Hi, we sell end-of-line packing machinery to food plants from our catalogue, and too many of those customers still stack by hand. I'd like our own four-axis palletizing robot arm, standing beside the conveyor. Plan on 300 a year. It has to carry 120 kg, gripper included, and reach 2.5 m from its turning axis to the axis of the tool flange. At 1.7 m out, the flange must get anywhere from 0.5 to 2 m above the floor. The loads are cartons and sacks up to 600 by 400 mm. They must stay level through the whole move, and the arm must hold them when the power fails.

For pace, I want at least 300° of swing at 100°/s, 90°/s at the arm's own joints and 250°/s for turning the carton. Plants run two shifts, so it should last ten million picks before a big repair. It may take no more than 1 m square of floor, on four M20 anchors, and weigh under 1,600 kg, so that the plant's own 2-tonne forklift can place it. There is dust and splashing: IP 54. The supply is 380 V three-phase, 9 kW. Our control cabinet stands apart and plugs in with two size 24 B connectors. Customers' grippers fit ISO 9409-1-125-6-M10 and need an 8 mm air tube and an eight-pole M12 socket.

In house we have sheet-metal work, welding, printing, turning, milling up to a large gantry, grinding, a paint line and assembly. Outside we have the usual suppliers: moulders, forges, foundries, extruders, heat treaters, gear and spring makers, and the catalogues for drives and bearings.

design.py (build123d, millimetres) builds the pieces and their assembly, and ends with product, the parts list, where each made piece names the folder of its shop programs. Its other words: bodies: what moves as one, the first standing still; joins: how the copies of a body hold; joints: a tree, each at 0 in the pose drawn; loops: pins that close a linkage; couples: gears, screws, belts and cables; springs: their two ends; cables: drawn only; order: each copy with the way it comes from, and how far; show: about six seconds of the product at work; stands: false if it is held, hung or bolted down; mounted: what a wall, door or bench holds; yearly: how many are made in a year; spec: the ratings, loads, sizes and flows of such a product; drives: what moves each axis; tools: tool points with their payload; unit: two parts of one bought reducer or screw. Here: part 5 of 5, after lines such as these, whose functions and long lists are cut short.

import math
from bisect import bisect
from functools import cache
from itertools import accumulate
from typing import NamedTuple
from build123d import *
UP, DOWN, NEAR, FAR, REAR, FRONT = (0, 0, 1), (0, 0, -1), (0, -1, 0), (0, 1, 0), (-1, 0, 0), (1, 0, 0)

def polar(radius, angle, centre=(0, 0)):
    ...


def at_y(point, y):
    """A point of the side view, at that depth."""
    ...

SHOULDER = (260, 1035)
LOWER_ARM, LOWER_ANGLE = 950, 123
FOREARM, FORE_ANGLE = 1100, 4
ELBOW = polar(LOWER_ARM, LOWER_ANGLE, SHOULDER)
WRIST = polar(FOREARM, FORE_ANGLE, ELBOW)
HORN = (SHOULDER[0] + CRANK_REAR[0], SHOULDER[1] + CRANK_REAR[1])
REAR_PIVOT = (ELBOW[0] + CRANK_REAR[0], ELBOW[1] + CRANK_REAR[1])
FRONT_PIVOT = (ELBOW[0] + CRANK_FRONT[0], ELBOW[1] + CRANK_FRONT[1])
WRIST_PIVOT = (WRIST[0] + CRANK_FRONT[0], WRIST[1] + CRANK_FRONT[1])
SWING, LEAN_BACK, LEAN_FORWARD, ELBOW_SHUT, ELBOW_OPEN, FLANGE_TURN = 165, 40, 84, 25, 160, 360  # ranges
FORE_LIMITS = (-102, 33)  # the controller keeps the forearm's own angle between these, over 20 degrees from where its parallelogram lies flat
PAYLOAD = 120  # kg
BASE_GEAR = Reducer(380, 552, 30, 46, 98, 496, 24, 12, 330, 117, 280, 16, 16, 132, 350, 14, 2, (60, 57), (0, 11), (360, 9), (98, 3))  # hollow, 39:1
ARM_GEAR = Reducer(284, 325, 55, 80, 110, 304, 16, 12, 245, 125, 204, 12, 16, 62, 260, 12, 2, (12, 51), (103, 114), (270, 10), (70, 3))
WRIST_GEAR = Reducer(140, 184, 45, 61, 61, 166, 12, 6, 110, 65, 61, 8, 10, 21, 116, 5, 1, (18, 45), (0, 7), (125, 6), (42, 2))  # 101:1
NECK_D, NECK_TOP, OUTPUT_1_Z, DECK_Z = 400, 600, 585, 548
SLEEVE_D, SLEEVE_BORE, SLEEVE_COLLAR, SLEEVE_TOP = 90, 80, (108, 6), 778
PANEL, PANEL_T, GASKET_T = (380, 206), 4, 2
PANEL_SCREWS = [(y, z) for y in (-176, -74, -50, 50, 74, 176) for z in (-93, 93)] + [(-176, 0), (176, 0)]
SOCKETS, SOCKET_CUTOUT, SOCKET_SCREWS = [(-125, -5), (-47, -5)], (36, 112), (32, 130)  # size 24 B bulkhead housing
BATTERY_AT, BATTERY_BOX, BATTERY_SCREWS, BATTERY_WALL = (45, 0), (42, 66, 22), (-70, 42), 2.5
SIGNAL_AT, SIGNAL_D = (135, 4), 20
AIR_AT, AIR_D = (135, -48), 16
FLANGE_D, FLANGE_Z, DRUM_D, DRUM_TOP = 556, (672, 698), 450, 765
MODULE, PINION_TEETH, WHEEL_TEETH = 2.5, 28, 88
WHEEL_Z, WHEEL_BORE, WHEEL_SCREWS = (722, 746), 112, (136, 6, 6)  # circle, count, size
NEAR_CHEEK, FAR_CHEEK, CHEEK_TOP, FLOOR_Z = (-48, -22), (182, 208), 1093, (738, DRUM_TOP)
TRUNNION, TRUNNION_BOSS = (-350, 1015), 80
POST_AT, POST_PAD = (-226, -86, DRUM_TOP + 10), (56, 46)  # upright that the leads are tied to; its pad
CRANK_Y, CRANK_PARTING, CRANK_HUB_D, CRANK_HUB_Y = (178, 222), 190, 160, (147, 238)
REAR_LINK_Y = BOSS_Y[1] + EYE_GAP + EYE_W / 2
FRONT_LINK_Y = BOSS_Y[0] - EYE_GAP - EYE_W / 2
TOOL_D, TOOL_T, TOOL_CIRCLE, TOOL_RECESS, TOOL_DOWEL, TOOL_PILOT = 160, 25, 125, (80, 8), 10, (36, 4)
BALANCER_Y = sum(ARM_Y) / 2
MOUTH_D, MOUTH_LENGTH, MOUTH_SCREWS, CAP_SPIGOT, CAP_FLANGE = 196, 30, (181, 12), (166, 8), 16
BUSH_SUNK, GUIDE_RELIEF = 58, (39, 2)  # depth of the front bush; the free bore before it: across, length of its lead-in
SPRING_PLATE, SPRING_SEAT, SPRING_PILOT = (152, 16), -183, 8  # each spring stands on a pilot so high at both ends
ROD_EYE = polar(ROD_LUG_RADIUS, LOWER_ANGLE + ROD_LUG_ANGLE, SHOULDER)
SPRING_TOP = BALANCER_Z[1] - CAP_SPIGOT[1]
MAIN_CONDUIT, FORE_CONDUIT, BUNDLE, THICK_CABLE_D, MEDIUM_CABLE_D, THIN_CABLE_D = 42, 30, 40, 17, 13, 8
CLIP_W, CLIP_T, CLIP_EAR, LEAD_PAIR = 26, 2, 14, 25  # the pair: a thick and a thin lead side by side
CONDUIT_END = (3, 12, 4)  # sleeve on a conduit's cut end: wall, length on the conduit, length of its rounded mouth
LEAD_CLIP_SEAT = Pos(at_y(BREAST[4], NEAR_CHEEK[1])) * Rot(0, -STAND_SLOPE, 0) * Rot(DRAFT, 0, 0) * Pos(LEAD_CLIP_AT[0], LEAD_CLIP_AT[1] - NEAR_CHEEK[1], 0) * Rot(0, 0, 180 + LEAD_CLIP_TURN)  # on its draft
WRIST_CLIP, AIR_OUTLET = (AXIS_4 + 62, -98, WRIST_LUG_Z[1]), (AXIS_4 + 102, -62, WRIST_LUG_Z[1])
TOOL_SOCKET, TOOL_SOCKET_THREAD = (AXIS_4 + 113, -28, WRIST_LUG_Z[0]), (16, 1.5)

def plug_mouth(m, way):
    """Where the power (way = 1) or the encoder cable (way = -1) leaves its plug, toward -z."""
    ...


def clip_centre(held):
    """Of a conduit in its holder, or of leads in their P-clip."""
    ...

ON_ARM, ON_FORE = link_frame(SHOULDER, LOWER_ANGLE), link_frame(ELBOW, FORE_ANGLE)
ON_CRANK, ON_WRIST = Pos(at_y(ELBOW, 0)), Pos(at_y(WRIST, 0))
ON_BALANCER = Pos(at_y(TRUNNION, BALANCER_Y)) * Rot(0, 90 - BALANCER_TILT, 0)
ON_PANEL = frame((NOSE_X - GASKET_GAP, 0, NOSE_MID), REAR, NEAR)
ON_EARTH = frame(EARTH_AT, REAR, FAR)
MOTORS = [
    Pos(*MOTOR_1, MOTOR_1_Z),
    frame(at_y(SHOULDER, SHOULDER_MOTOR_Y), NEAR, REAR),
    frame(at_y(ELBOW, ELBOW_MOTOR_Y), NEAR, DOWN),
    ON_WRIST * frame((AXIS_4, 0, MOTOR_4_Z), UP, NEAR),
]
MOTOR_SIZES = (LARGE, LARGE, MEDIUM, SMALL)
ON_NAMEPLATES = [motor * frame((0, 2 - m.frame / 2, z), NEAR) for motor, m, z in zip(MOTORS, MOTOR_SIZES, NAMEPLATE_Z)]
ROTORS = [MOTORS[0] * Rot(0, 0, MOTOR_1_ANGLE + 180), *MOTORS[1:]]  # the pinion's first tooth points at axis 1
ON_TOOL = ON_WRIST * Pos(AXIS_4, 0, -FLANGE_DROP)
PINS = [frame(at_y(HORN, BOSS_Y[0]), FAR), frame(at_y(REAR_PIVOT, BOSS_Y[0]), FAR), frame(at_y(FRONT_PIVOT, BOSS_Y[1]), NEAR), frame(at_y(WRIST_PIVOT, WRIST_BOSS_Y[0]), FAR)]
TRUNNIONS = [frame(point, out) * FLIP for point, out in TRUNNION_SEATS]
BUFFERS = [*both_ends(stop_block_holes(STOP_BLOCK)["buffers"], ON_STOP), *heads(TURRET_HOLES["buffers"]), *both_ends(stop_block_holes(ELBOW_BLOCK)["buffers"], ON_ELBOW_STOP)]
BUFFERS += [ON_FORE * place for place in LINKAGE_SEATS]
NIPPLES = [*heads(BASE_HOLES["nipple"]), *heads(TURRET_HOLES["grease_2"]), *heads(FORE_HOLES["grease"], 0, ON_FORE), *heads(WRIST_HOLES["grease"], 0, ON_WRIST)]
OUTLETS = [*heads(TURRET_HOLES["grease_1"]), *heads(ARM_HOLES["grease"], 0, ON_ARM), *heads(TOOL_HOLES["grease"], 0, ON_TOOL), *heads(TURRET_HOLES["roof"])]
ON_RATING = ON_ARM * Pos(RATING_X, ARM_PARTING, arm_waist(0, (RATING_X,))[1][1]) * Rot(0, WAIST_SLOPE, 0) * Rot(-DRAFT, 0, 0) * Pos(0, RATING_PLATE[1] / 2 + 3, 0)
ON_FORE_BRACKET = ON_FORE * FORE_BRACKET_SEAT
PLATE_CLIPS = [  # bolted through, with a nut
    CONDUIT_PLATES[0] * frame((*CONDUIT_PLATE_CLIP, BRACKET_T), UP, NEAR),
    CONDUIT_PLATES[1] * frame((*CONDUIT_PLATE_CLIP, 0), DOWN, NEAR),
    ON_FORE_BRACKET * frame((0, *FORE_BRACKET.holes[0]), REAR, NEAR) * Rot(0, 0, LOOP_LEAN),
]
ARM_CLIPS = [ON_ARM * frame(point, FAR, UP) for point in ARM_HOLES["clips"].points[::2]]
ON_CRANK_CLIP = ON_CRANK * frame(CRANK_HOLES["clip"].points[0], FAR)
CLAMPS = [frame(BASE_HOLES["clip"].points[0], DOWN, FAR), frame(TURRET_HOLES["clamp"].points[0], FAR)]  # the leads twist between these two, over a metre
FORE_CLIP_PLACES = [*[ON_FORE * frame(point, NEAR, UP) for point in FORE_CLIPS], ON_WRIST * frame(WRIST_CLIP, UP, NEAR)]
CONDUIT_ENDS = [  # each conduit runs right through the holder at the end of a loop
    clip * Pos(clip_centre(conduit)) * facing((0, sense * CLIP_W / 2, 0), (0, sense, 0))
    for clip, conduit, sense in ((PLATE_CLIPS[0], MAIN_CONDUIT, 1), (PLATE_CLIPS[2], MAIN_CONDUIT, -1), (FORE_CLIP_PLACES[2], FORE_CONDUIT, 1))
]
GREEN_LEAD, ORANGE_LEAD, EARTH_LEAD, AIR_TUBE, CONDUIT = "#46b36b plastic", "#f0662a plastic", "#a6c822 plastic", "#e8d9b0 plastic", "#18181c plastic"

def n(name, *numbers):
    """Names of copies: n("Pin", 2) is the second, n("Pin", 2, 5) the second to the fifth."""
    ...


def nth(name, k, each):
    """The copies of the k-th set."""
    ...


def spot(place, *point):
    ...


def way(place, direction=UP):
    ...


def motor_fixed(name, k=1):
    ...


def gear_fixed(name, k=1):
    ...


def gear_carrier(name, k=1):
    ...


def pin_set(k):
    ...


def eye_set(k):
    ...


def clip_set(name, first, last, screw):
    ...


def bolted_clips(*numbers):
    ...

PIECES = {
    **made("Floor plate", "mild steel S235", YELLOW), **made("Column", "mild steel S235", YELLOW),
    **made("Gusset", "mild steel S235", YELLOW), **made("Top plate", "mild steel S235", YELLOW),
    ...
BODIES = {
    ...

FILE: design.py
    "shoulder rotor": n("Large motor rotor", 2) + n("Large key", 2) + n("Shoulder input gear") + n("Shoulder gear screw"),
    "lower arm": n("Lower arm") + gear_carrier("Arm reducer", 1) + gear_carrier("Arm reducer", 2) + n("Arm reducer port seal", 1, 2) + n("Output screw", 1, 24) + n("Shoulder cover") + n("Cover screw", 1, 6)
    + n("Rating plate") + n("Crank axle") + n("Axle screw") + n("Crank bearing cone", 1, 2) + n("Crank spacer") + n("Crank nut") + n("Rod pin") + n("Rod pin screw") + n("Rod end ball")
    + n("Elbow stop block") + n("Elbow stop screw", 1, 2) + n("Stop buffer", 5, 6) + n("Grease plug", 2, 3) + clip_set("Large clip", 4, 5, 1),
    "elbow rotor": n("Elbow motor rotor") + n("Elbow key") + n("Elbow input gear") + n("Elbow gear screw"),
    "forearm": n("Forearm") + gear_fixed("Arm reducer", 2) + nth("Case screw", 2, 16) + motor_fixed("Elbow motor") + n("Elbow motor screw", 1, 4) + n("Wrist bearing cup", 1, 2)
    + n("Wrist seal", 1, 2) + n("Grease nipple", 3) + n("Stop buffer", 7, 8) + n("Forearm bracket") + n("Bracket screw", 5, 6) + bolted_clips(3)
    + clip_set("Small clip", 1, 2, 4) + n("Large conduit end", 2) + n("Motor nameplate", 3) + n("Motor label"),
    "crank": n("Bell crank") + n("Crank bearing cup", 1, 2) + n("Large lip seal", 2) + n("Crank cap") + n("Linkage stop pin") + pin_set(2) + pin_set(3) + clip_set("Large clip", 6, 6, 3),
    "rear link": n("Rear link tube") + n("Link pad", 1) + n("Rear link end", 1, 2) + eye_set(1) + eye_set(2),
    "front link": n("Front link tube") + n("Link pad", 2) + n("Front link end", 1, 2) + eye_set(3) + eye_set(4),
    "wrist": n("Wrist housing") + n("Wrist bearing cone", 1, 2) + n("Wrist spacer") + n("Wrist sleeve", 1, 2) + n("Sleeve screw", 1, 12) + n("Wrist pin") + n("Wrist nut") + pin_set(4) + gear_fixed("Wrist reducer")
    + n("Wrist case screw", 1, 12) + motor_fixed("Wrist motor") + n("Wrist motor screw", 1, 4) + n("Grease nipple", 4) + n("Air outlet", 1, 2) + n("Tool socket") + clip_set("Small clip", 3, 3, 6)
    + n("Small conduit end"),
    "flange rotor": n("Wrist motor rotor") + n("Wrist key") + n("Wrist input gear") + n("Wrist gear screw"),
    "flange": n("Tool flange") + gear_carrier("Wrist reducer") + n("Flange screw", 1, 8) + n("Flange dowel") + n("Grease plug", 4),
    "barrel": n("Balancer barrel") + n("Balancer cap") + n("Cap screw", 1, MOUTH_SCREWS[1]) + n("Guide sleeve") + n("Guide bush", 1, 2) + n("Wiper") + n("Needle bearing", 1, 2) + n("Outer spring") + n("Inner spring"),
    "rod": n("Balancer rod") + n("Spring plate") + n("Rod nut") + n("Rod end"),
}

EYES = n("Rear link end", 1, 2) + n("Front link end", 1, 2)


def joined(how, host, guests):
    return [[guest, host, how] for guest in guests]


JOINS = [  # welds are MIG: fillets on the pedestal and the pads, and full-penetration single-bevel butt welds at the links' ends
    *[join for host in ("Floor plate-1", "Top plate-1") for join in joined("weld", host, n("Column") + n("Gusset", 1, 8))],
    *joined("weld", "Column-1", n("Gusset", 1, 8)),
    *joined("weld", "Rear link tube-1", EYES[:2] + n("Link pad", 1)), *joined("weld", "Front link tube-1", EYES[2:] + n("Link pad", 2)),
    *joined("press", "Top plate-1", n("Dowel") + n("Diamond pin")), *joined("press", "Tool flange-1", n("Flange dowel")), *joined("press", "Cable sleeve-1", n("Edge guard")),
    *joined("press", "Turret-1", n("Large lip seal") + n("Trunnion pin", 1, 2)),
    *[join for k, eye in enumerate(EYES, 1) for join in joined("press", eye, eye_set(k))],
    *joined("press", "Lower arm-1", n("Crank axle")),
    *joined("press", "Bell crank-1", n("Crank bearing cup", 1, 2) + n("Large lip seal", 2) + n("Crank cap") + n("Linkage stop pin")),
    *joined("press", "Forearm-1", n("Wrist bearing cup", 1, 2) + n("Wrist seal", 1, 2)),
    *joined("press", "Balancer barrel-1", n("Needle bearing", 1, 2)), *joined("press", "Balancer cap-1", n("Guide sleeve") + n("Wiper")),
    *joined("press", "Guide sleeve-1", n("Guide bush", 1, 2)),
    *joined("glue", "Lower arm-1", n("Rating plate")), *joined("glue", "Base-1", n("Type plate")), *joined("glue", "Base reducer case-1", n("Base reducer tag")),
    *[join for k in (1, 2) for join in joined("glue", f"Large motor housing-{k}", n("Motor nameplate", k))],
    *joined("glue", "Elbow motor housing-1", n("Motor nameplate", 3) + n("Motor label")),
]


def hinge(name, on, moves, at, axis, **more):
    return {"name": name, "type": "hinge", "on": on, "moves": moves, "at": list(at), "axis": list(axis), **more}


UPRIGHT = 90 - LOWER_ANGLE
ELBOW_NOW = 180 - LOWER_ANGLE + FORE_ANGLE
# The controller limits shoulder and elbow together to the forearm's limits, and the linkage's stop backs it up; "after" puts each where the other has its whole range
SHOULDER_RANGE, ELBOW_RANGE = [-LEAN_BACK - UPRIGHT, LEAN_FORWARD - UPRIGHT], [ELBOW_SHUT - ELBOW_NOW, ELBOW_OPEN - ELBOW_NOW]
# The hinges of wrist, crank, links and trunnion don't turn all round, but only as far as their loops take them
JOINTS = [
    hinge("turret", "base", "turret", (0, 0, FLANGE_Z[0]), UP, range=[-SWING, SWING]),
    hinge("shoulder", "turret", "lower arm", at_y(SHOULDER, 0), FAR, range=SHOULDER_RANGE, after={"elbow": FORE_LIMITS[1] - FORE_ANGLE + SHOULDER_RANGE[0]}),
    hinge("elbow", "lower arm", "forearm", at_y(ELBOW, 0), NEAR, range=ELBOW_RANGE, after={"shoulder": FORE_ANGLE + ELBOW_RANGE[0] - FORE_LIMITS[0]}),
    hinge("wrist", "forearm", "wrist", at_y(WRIST, 0), FAR),
    hinge("flange", "wrist", "flange", spot(ON_TOOL), UP, range=[-FLANGE_TURN, FLANGE_TURN]),
    hinge("crank", "lower arm", "crank", at_y(ELBOW, CRANK_PARTING), FAR),
    hinge("rear link", "turret", "rear link", at_y(HORN, REAR_LINK_Y), FAR),
    hinge("front link", "crank", "front link", at_y(FRONT_PIVOT, FRONT_LINK_Y), FAR),
    hinge("trunnion", "turret", "barrel", at_y(TRUNNION, BALANCER_Y), FAR),
    {"name": "rod", "type": "slide", "on": "barrel", "moves": "rod", "at": spot(ON_BALANCER, 0, 0, SPRING_TOP), "axis": way(ON_BALANCER), "range": [-79, 109]},
    hinge("centre gear", "turret", "centre gear", (0, 0, WHEEL_Z[0]), UP),
    hinge("turret rotor", "turret", "turret rotor", spot(MOTORS[0]), UP),
    hinge("shoulder rotor", "turret", "shoulder rotor", spot(MOTORS[1]), FAR),
    hinge("elbow rotor", "forearm", "elbow rotor", spot(MOTORS[2]), NEAR),
    hinge("flange rotor", "wrist", "flange rotor", spot(MOTORS[3]), UP),
]


def put(what, way_in=UP, travel=150):
    return {"put": what, "from": list(way_in), "travel": travel}


def group(name, first, *steps):
    return {"group": name, "steps": [{"put": first}, *steps]}


def motor_unit(name, k=1):
    return motor_fixed(name, k) + n(f"{name} rotor", k)


def gear_unit(name, k=1):
    return gear_fixed(name, k) + gear_carrier(name, k)


def bearing(name, k):
    return n(f"{name} cup", k) + n(f"{name} cone", k)


def back(direction):
    return [-v for v in direction]


def fill_eye(k):
    out = way(PINS[k - 1])
    return [
        put(bearing("Link bearing", 2 * k - 1), back(out), 60), put(n("Link seal", k), back(out), 30), put(n("Seal collar", k), back(out), 20),
        put(n("Link bearing cup", 2 * k), out, 60),
    ]


def close_eye(k):
    out = way(PINS[k - 1])
    return [
        put(n("Link pin", k), back(out), 120), put(n("Link spacer", k), out, 50), put(n("Link bearing cone", 2 * k), out, 50),
        put(n("Link nut", k), out, 30), put(n("Link cap", k), out, 20),
    ]


def clip_on(name, k, screw, place):
    return [put(n(name, k), way(place), 20), put(n("Clip screw", screw), way(place), 30)]


def bolt_clip(k, out):
    return [put(n("Large clip", k), out, 20), put(n("Clip bolt", k), out, 30), put(n("Clip nut", k), back(out), 20)]


ALONG_ROD, ALONG_ARM, ALONG_FORE = way(ON_BALANCER), way(ON_ARM, FRONT), way(ON_FORE, FRONT)
# Every step is given in the pose as drawn, but the balancer is closed in a press, and hung in with the arm 10 degrees forward and its rod
# held out by a split collar on its flats; simplified. The trunnion pins go in chilled.
# The harness goes in before its clips are closed, and each link is bored and painted before it gets its bearings
# The large motors' screws take a hexagon bit on a long extension, down the flutes of the housing.
ORDER = [
    {"put": n("Floor plate")}, put(n("Column")), put(n("Gusset", 1, 8), UP, 320), put(n("Top plate")), put(n("Dowel") + n("Diamond pin"), UP, 40),
    group("base", n("Base"), put(n("Stop block"), UP, 40), put(n("Stop screw", 1, 2), UP, 90), put(n("Type plate"), NEAR, 10), *clip_on("Harness clamp", 1, 7, CLAMPS[0])),
    group("first reducer", gear_unit("Base reducer") + n("Base reducer input") + n("Base reducer port seal") + n("Base reducer tag"), put(n("Centre gear"), UP, 40), put(n("Gear screw", 1, 6), UP, 40)),
    group(
        "turret on base", n("Turret"), put(n("Stop pin"), DOWN, 90), put(n("Stop pin screw"), FRONT, 50), put(n("Large lip seal"), DOWN), put(["@first reducer"], DOWN), put(n("Ring bolt", 1, 24), DOWN, 60), put(n("Cable sleeve"), DOWN, 220),
        put(["@base"], DOWN), put(n("Deck screw", 1, 16), DOWN, 270), put(n("Edge guard"), UP, 15), *clip_on("Harness clamp", 2, 8, CLAMPS[1]),
        *clip_on("Lead clip", 1, 9, LEAD_CLIP_SEAT),
    ),
    put(["@turret on base"]), put(n("Base washer", 1, 8), UP, 20), put(n("Base bolt", 1, 8), UP, 110),
    group(
        "first motor", motor_unit("Large motor", 1), put(n("Large key", 1), way(ROTORS[0], FRONT), 20), put(n("Pinion"), DOWN), put(n("End washer"), DOWN, 20),
        put(n("Pinion screw"), DOWN, 40),
    ),
    put(["@first motor"], UP, 480), put(n("Large motor screw", 1, 4), UP, 320),
    put(gear_unit("Arm reducer", 1) + n("Arm reducer port seal", 1), FAR, 320), put(nth("Case screw", 1, 16), FAR, 80),
    group(
        "lower arm", n("Lower arm"), put(n("Crank axle"), FAR, 60), put(n("Axle screw"), NEAR), put(n("Rating plate"), way(ON_RATING), 10),
        put(n("Elbow stop block"), NEAR, 20), put(n("Elbow stop screw", 1, 2), NEAR, 80), put(n("Grease plug", 2, 3), FAR, 12),
    ),
    put(["@lower arm"], FAR, 300), put(nth("Output screw", 1, 12), FAR), put(n("Shoulder cover"), FAR, 30), put(n("Cover screw", 1, 6), FAR, 20),
    group("second motor", motor_unit("Large motor", 2), put(n("Large key", 2), REAR, 20), put(n("Shoulder input gear"), FAR, 120), put(n("Shoulder gear screw"), FAR, 70)),
    put(["@second motor"], NEAR, 240), put(n("Large motor screw", 5, 8), NEAR, 320),
    group(
        "forearm", n("Forearm"), put(gear_unit("Arm reducer", 2) + n("Arm reducer port seal", 2), FAR), put(nth("Case screw", 2, 16), FAR, 80),
        put(bearing("Wrist bearing", 1), NEAR, 50), put(n("Wrist seal", 1), NEAR, 20), put(n("Wrist spacer"), FAR, 100),
        put(bearing("Wrist bearing", 2), FAR, 50), put(n("Wrist seal", 2), FAR, 20),
    ),
    put(["@forearm"], NEAR), put(nth("Output screw", 2, 12), FAR),
    group("third motor", motor_unit("Elbow motor"), put(n("Elbow key"), DOWN, 20), put(n("Elbow input gear"), FAR, 70), put(n("Elbow gear screw"), FAR, 120)),
    put(["@third motor"], NEAR, 200), put(n("Elbow motor screw", 1, 4), NEAR, 350),
    group(
        "crank", n("Bell crank"), put(n("Linkage stop pin"), FAR, 260), put(bearing("Crank bearing", 1), NEAR, 50), put(n("Large lip seal", 2), NEAR, 20),
        put(n("Crank bearing cup", 2), FAR, 60),
    ),
    put(["@crank"], FAR, 220), put(n("Crank spacer"), FAR, 70), put(n("Crank bearing cone", 2), FAR, 60), put(n("Crank nut"), FAR, 40), put(n("Crank cap"), FAR, 20),
    group("fourth motor", motor_unit("Wrist motor"), put(n("Wrist key"), NEAR, 20), put(n("Wrist input gear"), DOWN, 50), put(n("Wrist gear screw"), DOWN, 100)),
    group("tool flange", n("Tool flange"), put(n("Flange dowel"), UP, 20)),
    group(
        "wrist", n("Wrist housing"), put(gear_unit("Wrist reducer"), DOWN), put(n("Wrist case screw", 1, 12), DOWN, 40), put(["@tool flange"], DOWN, 20),
        put(n("Flange screw", 1, 8), DOWN, 40), put(["@fourth motor"], UP, 420), put(n("Wrist motor screw", 1, 4), UP, 220),
    ),
    put(["@wrist"], FRONT, 200), put(n("Wrist sleeve", 1), NEAR, 70), put(n("Wrist sleeve", 2), FAR, 70), put(n("Wrist pin"), NEAR, 250), put(n("Wrist nut"), FAR, 30),
    put(nth("Sleeve screw", 1, 6), NEAR, 30), put(nth("Sleeve screw", 2, 6), FAR, 30),
    group("rear link", n("Rear link tube"), put(n("Link pad", 1), NEAR, 20), put(EYES[:1], back(ALONG_ARM), 40), put(EYES[1:2], ALONG_ARM, 40), *fill_eye(1), *fill_eye(2)),
    put(["@rear link"], FAR, 60), *close_eye(1), *close_eye(2),
    group("front link", n("Front link tube"), put(n("Link pad", 2), NEAR, 20), put(EYES[2:3], back(ALONG_FORE), 40), put(EYES[3:], ALONG_FORE, 40), *fill_eye(3), *fill_eye(4)),
    put(["@front link"], UP, 200), *close_eye(3), *close_eye(4),
    group("rod guide", n("Guide sleeve"), put(n("Guide bush", 1), back(ALONG_ROD), 50), put(n("Guide bush", 2), ALONG_ROD, BUSH_SUNK + 50)),
    group("balancer cap", n("Balancer cap"), put(["@rod guide"], back(ALONG_ROD), 60), put(n("Wiper"), ALONG_ROD, 20)),
    group(
        "balancer", n("Balancer rod"), put(n("Spring plate"), back(ALONG_ROD), 70), put(n("Rod nut"), back(ALONG_ROD), 40), put(n("Inner spring"), ALONG_ROD, 620),
        put(n("Outer spring"), ALONG_ROD, 620), put(["@balancer cap"], ALONG_ROD, 430), put(n("Balancer barrel"), back(ALONG_ROD), 480), put(n("Cap screw", 1, MOUTH_SCREWS[1]), ALONG_ROD, 40),
        put(n("Rod end") + n("Rod end ball"), ALONG_ROD, 60), put(n("Needle bearing", 1), NEAR, 30), put(n("Needle bearing", 2), FAR, 30),
    ),
    *[group(f"trunnion {k}", n("Trunnion pin", k), put(n("Thrust washer", k), way(pin), 25)) for k, pin in enumerate(TRUNNIONS, 1)],
    put(["@balancer"], back(ALONG_ROD), 650), put(["@trunnion 1"], NEAR, 60), put(["@trunnion 2"], FAR, 60), put(n("Rod pin"), FAR, 90), put(n("Rod pin screw"), FAR, 100),
    *[put(n("Stop buffer", k), way(place), 16) for k, place in enumerate(BUFFERS, 1)],
    *[put(n("Grease nipple", k), way(place), 12) for k, place in enumerate(NIPPLES, 1)],
    put(n("Grease plug", 1), way(OUTLETS[0]), 12), put(n("Grease plug", 4), DOWN, 20), put(n("Grease plug", 5), UP, 12), put(n("Air outlet", 2), DOWN, 12), put(n("Tool socket"), DOWN, 15),
    put(n("Air outlet"), UP, 12), put(n("Cable post"), UP, 30), put(n("Post screw", 1, 2), UP, 20), put(n("Conduit plate", 1), NEAR, 20), put(n("Bracket screw", 1, 2), NEAR, 20),
    put(n("Conduit plate", 2), FAR, 20), put(n("Bracket screw", 3, 4), FAR, 20), put(n("Forearm bracket"), way(ON_FORE_BRACKET), 20), put(n("Bracket screw", 5, 6), way(ON_FORE_BRACKET), 20),
    *[step for k, place in enumerate(PLATE_CLIPS, 1) for step in bolt_clip(k, way(place))],
    *[step for k, place in enumerate([*ARM_CLIPS, ON_CRANK_CLIP], 1) for step in clip_on("Large clip", k + 3, k, place)],
    *[step for k, place in enumerate(FORE_CLIP_PLACES, 1) for step in clip_on("Small clip", k, k + 3, place)],
    *[put([end], way(place), 12) for end, place in zip(n("Large conduit end", 1, 2) + n("Small conduit end"), CONDUIT_ENDS)],
    *[put(n("Motor nameplate", k), way(place), 5) for k, place in enumerate(ON_NAMEPLATES, 1)], put(n("Motor label"), way(ON_NAMEPLATES[2]), 5),
    put(n("Earth lug"), REAR, 40), put(n("Earth screw"), REAR, 50),
    group(
        "connector plate", n("Connector plate"), put(n("Harness socket", 1, 2) + n("Socket cover", 1, 2), REAR, 30), put(n("Socket screw", 1, 8), REAR, 50), put(n("Signal socket") + n("Air fitting"), REAR, 30),
        put(n("Signal socket nut") + n("Air fitting nut"), FRONT, 30), put(n("Encoder battery"), REAR, 20), put(n("Battery cover"), REAR, 30), put(n("Battery screw", 1, 2), REAR, 30),
    ),
    put(n("Plate gasket"), REAR, 20), put(["@connector plate"], REAR, 40), put(n("Plate screw", 1, len(PANEL_SCREWS)), REAR, 20),
]


def on(body, *points, place=Location()):
    return [[body, spot(place, *point)] for point in points]


def through_clip(body, clip, conduit, sense=1):
    x, _, z = clip_centre(conduit)
    return [[body, spot(clip, x, 0, z), way(clip, (0, sense, 0))]]


def cut_end(body, k, sense=1):
    """Where a conduit ends in its k-th end sleeve."""
    return [[body, spot(CONDUIT_ENDS[k], 0, 0, CONDUIT_END[1]), way(CONDUIT_ENDS[k], (0, 0, sense))]]


def through_lead_clip(power):
    """The thick lead lies low in the clip, and the thin one over it."""
    x, _, z = clip_centre(LEAD_PAIR)
    return [["turret", spot(LEAD_CLIP_SEAT, x, 0, z + (-THIN_CABLE_D if power else THICK_CABLE_D) / 2), way(LEAD_CLIP_SEAT, FAR)]]


def into_plug(body, k, power):
    """The last stretch of a cable, straight into the plug of motor k."""
    return [[body, spot(MOTORS[k - 1], *plug_mouth(MOTOR_SIZES[k - 1], 1 if power else -1)), way(MOTORS[k - 1])]]


def inside(run, shift):
    """The way of a lead in a conduit, beside its middle."""
    return [[body, [round(v + s, 2) for v, s in zip(point, shift)], *heading] for body, point, *heading in run]


def socket_back(k, row):
    """A contact on the back of a harness socket: the first carries power and brakes, the second the encoders."""
    return [["base", spot(ON_PANEL, SOCKETS[k][0], SOCKETS[k][1] + 20 * row, PANEL_T - 16), list(FRONT)]]


# Places of the ten leads in their round bundle: two thick ones, a medium one, then the thin ones
IN_BUNDLE = [(0, -8.5), (0, 8.5), (-12.4, 0), *[polar(16.4, angle) for angle in (139, 221, 42, 14, -42, -14)], (9.2, 0)]
TWIST_LOOP = (140, 200)  # the bundle hangs in the pedestal: across, its lowest z


def riser(k):
    """From the clamp under the deck down into the pedestal, and up the cable sleeve to the clamp on the turret."""
    (x, y), (wide, low) = IN_BUNDLE[k], TWIST_LOOP
    loop = [((-wide - x, DECK_Z - 100), DOWN), ((-wide - x, low + wide / 2), DOWN), ((-wide / 2, low - x), FRONT), ((x, low + wide / 2), UP), ((x, SLEEVE_TOP), UP)]
    points = [["base", [round(v, 1) for v in at_y(point, y)], list(heading)] for point, heading in loop]
    return [*inside(through_clip("base", CLAMPS[0], BUNDLE), (0, y, -x)), *points, *inside(through_clip("turret", CLAMPS[1], BUNDLE, -1), (x, y, 0))]


def lead(d, finish, *stretches):
    return {"d": d, "finish": finish, "through": [point for stretch in stretches for point in stretch]}

# The conduit crosses shoulder and elbow on their axes, clear of crank and rear link. From the crank's clip it bows back over the
# elbow in a free loop, whose slack the forearm takes up as it is lowered; the loop's points ride on crank and forearm
MAIN_RUN = [
    *cut_end("turret", 0, -1), *through_clip("turret", PLATE_CLIPS[0], MAIN_CONDUIT, -1),
    *on("turret", (-463, -69, 784), (-520, -31, 760), (-559, 40, 748), (-561, 117, 760), (-524, 183, 780), (-460, 224, 795)),
    *through_clip("turret", PLATE_CLIPS[1], MAIN_CONDUIT, -1),
    *on("turret", (-254, 246, 821), (-123, 252, 837), (9, 253, 832), (140, 246, 838), (243, 226, 918), (249, 199, 1048)),
    *on("lower arm", (147, 178, 8), place=ON_ARM),
    *through_clip("lower arm", ARM_CLIPS[0], MAIN_CONDUIT), *through_clip("lower arm", ARM_CLIPS[1], MAIN_CONDUIT),
    *on("lower arm", (640, 190, 39), (721, 234, 39), (803, 273, 27), place=ON_ARM),
    *on("crank", (27, 288, -52), (5, 278, 37), place=ON_CRANK), *through_clip("crank", ON_CRANK_CLIP, MAIN_CONDUIT, -1),
    *on("crank", (-54, 259, 239), (-152, 213, 277), (-229, 141, 245), place=ON_CRANK),
    *on("forearm", (-240, 55, 206), (-207, -31, 170), (-135, -91, 174), (-54, -114, 201), (29, -119, 235), (114, -125, 256), (203, -129, 237), place=ON_FORE),
    *through_clip("forearm", PLATE_CLIPS[2], MAIN_CONDUIT, -1), *cut_end("forearm", 1),
]
FORE_RUN = [
    ["forearm", spot(ON_FORE, 370, -126, 12), ALONG_FORE], *on("forearm", (490, -114, 22), place=ON_FORE),
    *through_clip("forearm", FORE_CLIP_PLACES[0], FORE_CONDUIT, -1), *through_clip("forearm", FORE_CLIP_PLACES[1], FORE_CONDUIT, -1),
    *on("forearm", (978, -98, 8), (1013, -108, -47), place=ON_FORE),
    *on("wrist", (-62, -114, -110), (-11, -121, -173), (62, -126, -190), (148, -128, -160), (203, -127, -119), place=ON_WRIST),
    *through_clip("wrist", FORE_CLIP_PLACES[2], FORE_CONDUIT), *cut_end("wrist", 2),
]


def to_elbow(k, high, shift):
    """From the sleeve through the arch, behind the post at that height, and along the main conduit."""
    y = NEAR_CHEEK[0] - 9
    return [*riser(k), *on("turret", (IN_BUNDLE[k][0] - 18, IN_BUNDLE[k][1] - 6, high), (-75, -18, high + 20), (-125, -36, high + 14), (-172, y, high + 4), (POST_AT[0], y, high), (-300, y - 12, (high + 790) / 2 - 20)), *inside(MAIN_RUN, shift)]


def to_wrist(k, high, shift):
    return [*to_elbow(k, high, shift), *inside(on("forearm", (303, -128, 85), (330, -128, 30), place=ON_FORE) + FORE_RUN, [v / 2 for v in shift])]


def to_motor_3(power):
    return on("forearm", (288, -134, 82), (245, -142, -12), (135, -150 - 12 * power, -78), (35 * power, -195, -88), place=ON_FORE) + into_plug("forearm", 3, power)


def to_motor_4(power):
    return on("wrist", (345, -117, -66 - 8 * power), (337, -85, -28 - 8 * power), (257 + 15 * power, -55, 2), place=ON_WRIST) + into_plug("wrist", 4, power)


# Supply and signals. The cabinet (380 V, 3 phases, fused at 32 A) stands apart: it holds the four drives, which the control caps at 9 kW together, the fused 24 V 6 A supply and the
# two-channel stop circuit, which takes the drives' torque off and drops the brakes when a stop button is hit or the cell's gate opens.
#   Motor rail, 400 V from the drives, by the first socket and one orange cable a motor, with its earth core:
#     axes 1 and 2: 21 A rated, 52 A peak for a second; 70 A contacts, 4 x 6 mm2 (27 A in the bundle), 60 A motor plugs;
#     axis 3: 12 A, 30 A; 40 A contacts, 4 x 2.5 mm2 (16 A), 30 A plug; axis 4: 3.4 A, 10 A; 16 A contacts, 4 x 0.75 mm2 (7 A), 14 A plug.
#   Earth, 6 mm2 from the first socket's frame, which is screwed to the connector plate, to a screw of its own in the base.
#     Turret, forearm and wrist are earthed through their motors, whose heat they also take.
#   Brake rail, 24 V from each drive's brake output (1.3, 1.3, 0.9 and 0.4 A): a pair in the same orange cable. A brake release box
#     plugs into the first socket in place of the cabinet's cable.
#   Encoder rail, 5 V 0.2 A from each drive, with its serial pair and the motor's thermistor: by the second socket and one green cable a motor.
#   Back-up rail, 3.6 V from the fused battery on the connector plate, to the encoders' turn counters by the green cables.
#   Tool rail, 24 V 2 A fused, with three valve outputs and three sensor inputs: 8 x 0.5 mm2 from the round socket to the M12 socket on the wrist.
#   Air, 6 bar for the gripper: an 8 mm tube from the connector plate to the push-in fitting on top of the wrist's lug.
CABLES = [
    lead(MAIN_CONDUIT, CONDUIT, MAIN_RUN),
    lead(FORE_CONDUIT, CONDUIT, FORE_RUN),
    # The leads of axes 1 and 2 turn out through the arch just above the clamp, 15 or more from the path of the lower arm's stop lug; the shoulder's are clipped again on the stand.
    lead(THICK_CABLE_D, ORANGE_LEAD, socket_back(0, 2), riser(0), on("turret", (9, -16, 864), (29, -37, 886), (49, -62, 895), (63, -85, 905), (73, -107, 928)), into_plug("turret", 1, True)),
    lead(THIN_CABLE_D, GREEN_LEAD, socket_back(1, 2), riser(7), on("turret", (32, -32, 872), (51, -68, 881), (65, -102, 888), (72, -133, 902), (75, -156, 926)), into_plug("turret", 1, False)),
    lead(
        THICK_CABLE_D, ORANGE_LEAD, socket_back(0, 1), riser(1), on("turret", (-1, 0, 866), (11, -25, 896), (37, -47, 910), (72, -73, 908), (94, -111, 899)), through_lead_clip(True),
        on("turret", (147, -178, 943), (154, -187, 970), (155, -195, 984)), into_plug("turret", 2, True),
    ),
    lead(
        THIN_CABLE_D, GREEN_LEAD, socket_back(1, 1), riser(8), on("turret", (22, -12, 866), (47, -41, 888), (83, -68, 913), (92, -116, 914)), through_lead_clip(False),
        on("turret", (132, -180, 943), (142, -193, 984), (147, -205, 1029)), into_plug("turret", 2, False),
    ),
    lead(MEDIUM_CABLE_D, ORANGE_LEAD, socket_back(0, 0), to_elbow(2, 872, (0, 0, -9)), to_motor_3(True)),
    lead(THIN_CABLE_D, GREEN_LEAD, socket_back(1, 0), to_elbow(3, 938, (0, -6, 8)), to_motor_3(False)),
    lead(THIN_CABLE_D, ORANGE_LEAD, socket_back(0, -1), to_wrist(4, 886, (0, -12, -1)), to_motor_4(True)),
    lead(THIN_CABLE_D, GREEN_LEAD, socket_back(1, -1), to_wrist(5, 926, (0, 6, 8)), to_motor_4(False)),
    lead(
        THIN_CABLE_D, AIR_TUBE, [["base", spot(ON_PANEL, *AIR_AT, PANEL_T - 18), list(FRONT)]], to_wrist(6, 912, (0, 12, -1)),
        on("wrist", (348, -117, -76), (359, -96, -46), (337, -68, -50), place=ON_WRIST), [["wrist", spot(ON_WRIST * Pos(AIR_OUTLET), 0, 0, 20), list(DOWN)]],
    ),
    lead(6, EARTH_LEAD, socket_back(0, 2.5), on("base", (-345, 70, 548), (-355, -60, 540)), [["base", spot(ON_EARTH, 20, 0, 5.5), list(NEAR)]]),
    lead(5, CONDUIT, [["base", spot(ON_PANEL, *BATTERY_AT, PANEL_T), list(FRONT)]], on("base", (0, -20, -60), place=ON_PANEL), [[*socket_back(1, -2)[0][:2], list(REAR)]]),
    lead(
        THIN_CABLE_D, CONDUIT, [["base", spot(ON_PANEL, *SIGNAL_AT, PANEL_T - 18), list(FRONT)]], to_wrist(9, 899, (0, 0, 2)),
        on("wrist", (353, -115, -77), (368, -76, -50), (347, -38, -64), place=ON_WRIST), [["wrist", spot(ON_WRIST * Pos(TOOL_SOCKET), 0, 0, 10), list(DOWN)]],
    ),
]

product = {
    "name": "Four-axis palletizing robot, 120 kg",
    "yearly": 300,
    "pieces": PIECES,
    "bodies": BODIES,
    "joins": JOINS,
    "joints": JOINTS,
    "loops": [
        {"between": ["rear link", "crank"], "at": list(at_y(REAR_PIVOT, REAR_LINK_Y)), "axis": list(FAR)},
        {"between": ["front link", "wrist"], "at": list(at_y(WRIST_PIVOT, FRONT_LINK_Y)), "axis": list(FAR)},
        {"between": ["rod", "lower arm"], "at": list(at_y(ROD_EYE, BALANCER_Y)), "axis": list(FAR)},
    ],
    "couples": [
        {"follows": "centre gear", "drive": "turret", "ratio": -BASE_GEAR.ratio, "between": ["Base reducer input-1", "Base reducer output-1"], "unit": True},
        {"follows": "turret rotor", "drive": "centre gear", "ratio": -WHEEL_TEETH / PINION_TEETH, "between": ["Pinion-1", "Centre gear-1"]},
        {"follows": "shoulder rotor", "drive": "shoulder", "ratio": ARM_GEAR.ratio, "between": ["Shoulder input gear-1", "Arm reducer output-1"], "unit": True},
        {"follows": "elbow rotor", "drive": "elbow", "ratio": -ARM_GEAR.ratio, "between": ["Elbow input gear-1", "Arm reducer output-2"], "unit": True},
        {"follows": "flange rotor", "drive": "flange", "ratio": WRIST_GEAR.ratio, "between": ["Wrist input gear-1", "Wrist reducer output-1"], "unit": True},
    ],
    # Rated torque is the motor's times the ratio, at 80 to 85 % efficiency, and no more than the reducer's.
    # At full reach the weights ask 6,100 N m of the shoulder, of which the balancer takes 2,450; the drive's greatest share is 3,900.
    # With the forearm level they ask 2,070 N m of the elbow.
    "drives": [
        {"joint": "turret", "by": ["Large motor stator-1", "Large motor rotor-1"], "rated": 3400, "peak": 8500, "speed": 120, "brake": True},
        {"joint": "shoulder", "by": ["Large motor stator-2", "Large motor rotor-2"], "rated": 4900, "peak": 12000, "speed": 105, "brake": True},
        {"joint": "elbow", "by": ["Elbow motor stator-1", "Elbow motor rotor-1"], "rated": 2900, "peak": 7200, "speed": 105, "brake": True},
        {"joint": "flange", "by": ["Wrist motor stator-1", "Wrist motor rotor-1"], "rated": 340, "peak": 1000, "speed": 288, "brake": True},
    ],
    "tools": [{"on": "Tool flange-1", "at": spot(ON_TOOL), "payload_kg": PAYLOAD}],
    "springs": [
        {"copy": "Outer spring-1", "from": ["rod", spot(ON_BALANCER, 0, 0, SPRING_SEAT)], "to": ["barrel", spot(ON_BALANCER, 0, 0, SPRING_TOP)]},
        {"copy": "Inner spring-1", "from": ["rod", spot(ON_BALANCER, 0, 0, SPRING_SEAT + SPRING_PILOT)], "to": ["barrel", spot(ON_BALANCER, 0, 0, SPRING_TOP - SPRING_PILOT)]},
    ],
    "cables": CABLES,
    "order": ORDER,
    "show": [
        {"move": {"turret": -50, "shoulder": 62, "elbow": 12}, "seconds": 1.3},
        {"move": {"shoulder": 36, "elbow": 16}, "seconds": 0.7},
        {"move": {"turret": 115, "flange": 180}, "seconds": 1.6},
        {"move": {"shoulder": 84, "elbow": 34}, "seconds": 0.9},
        {"move": {"shoulder": 40, "elbow": 20}, "seconds": 0.7},
        {"move": {"turret": 0, "shoulder": 0, "elbow": 0, "flange": 0}, "seconds": 1.3},
    ],
    "stands": False,
    "mounted": ["Floor plate-1"],  # by four M20 anchors, which belong to the site, inside a fenced cell
    # IP 54 holds for motors, plugs, pivots and gear rooms; the base is open underneath and round the cables
    "spec": {"grams": 1300000, "volts": 380, "watts": 9000, "ip": 54, "mates": [["Tool flange-1", f"PCD {TOOL_CIRCLE}"]]},
}
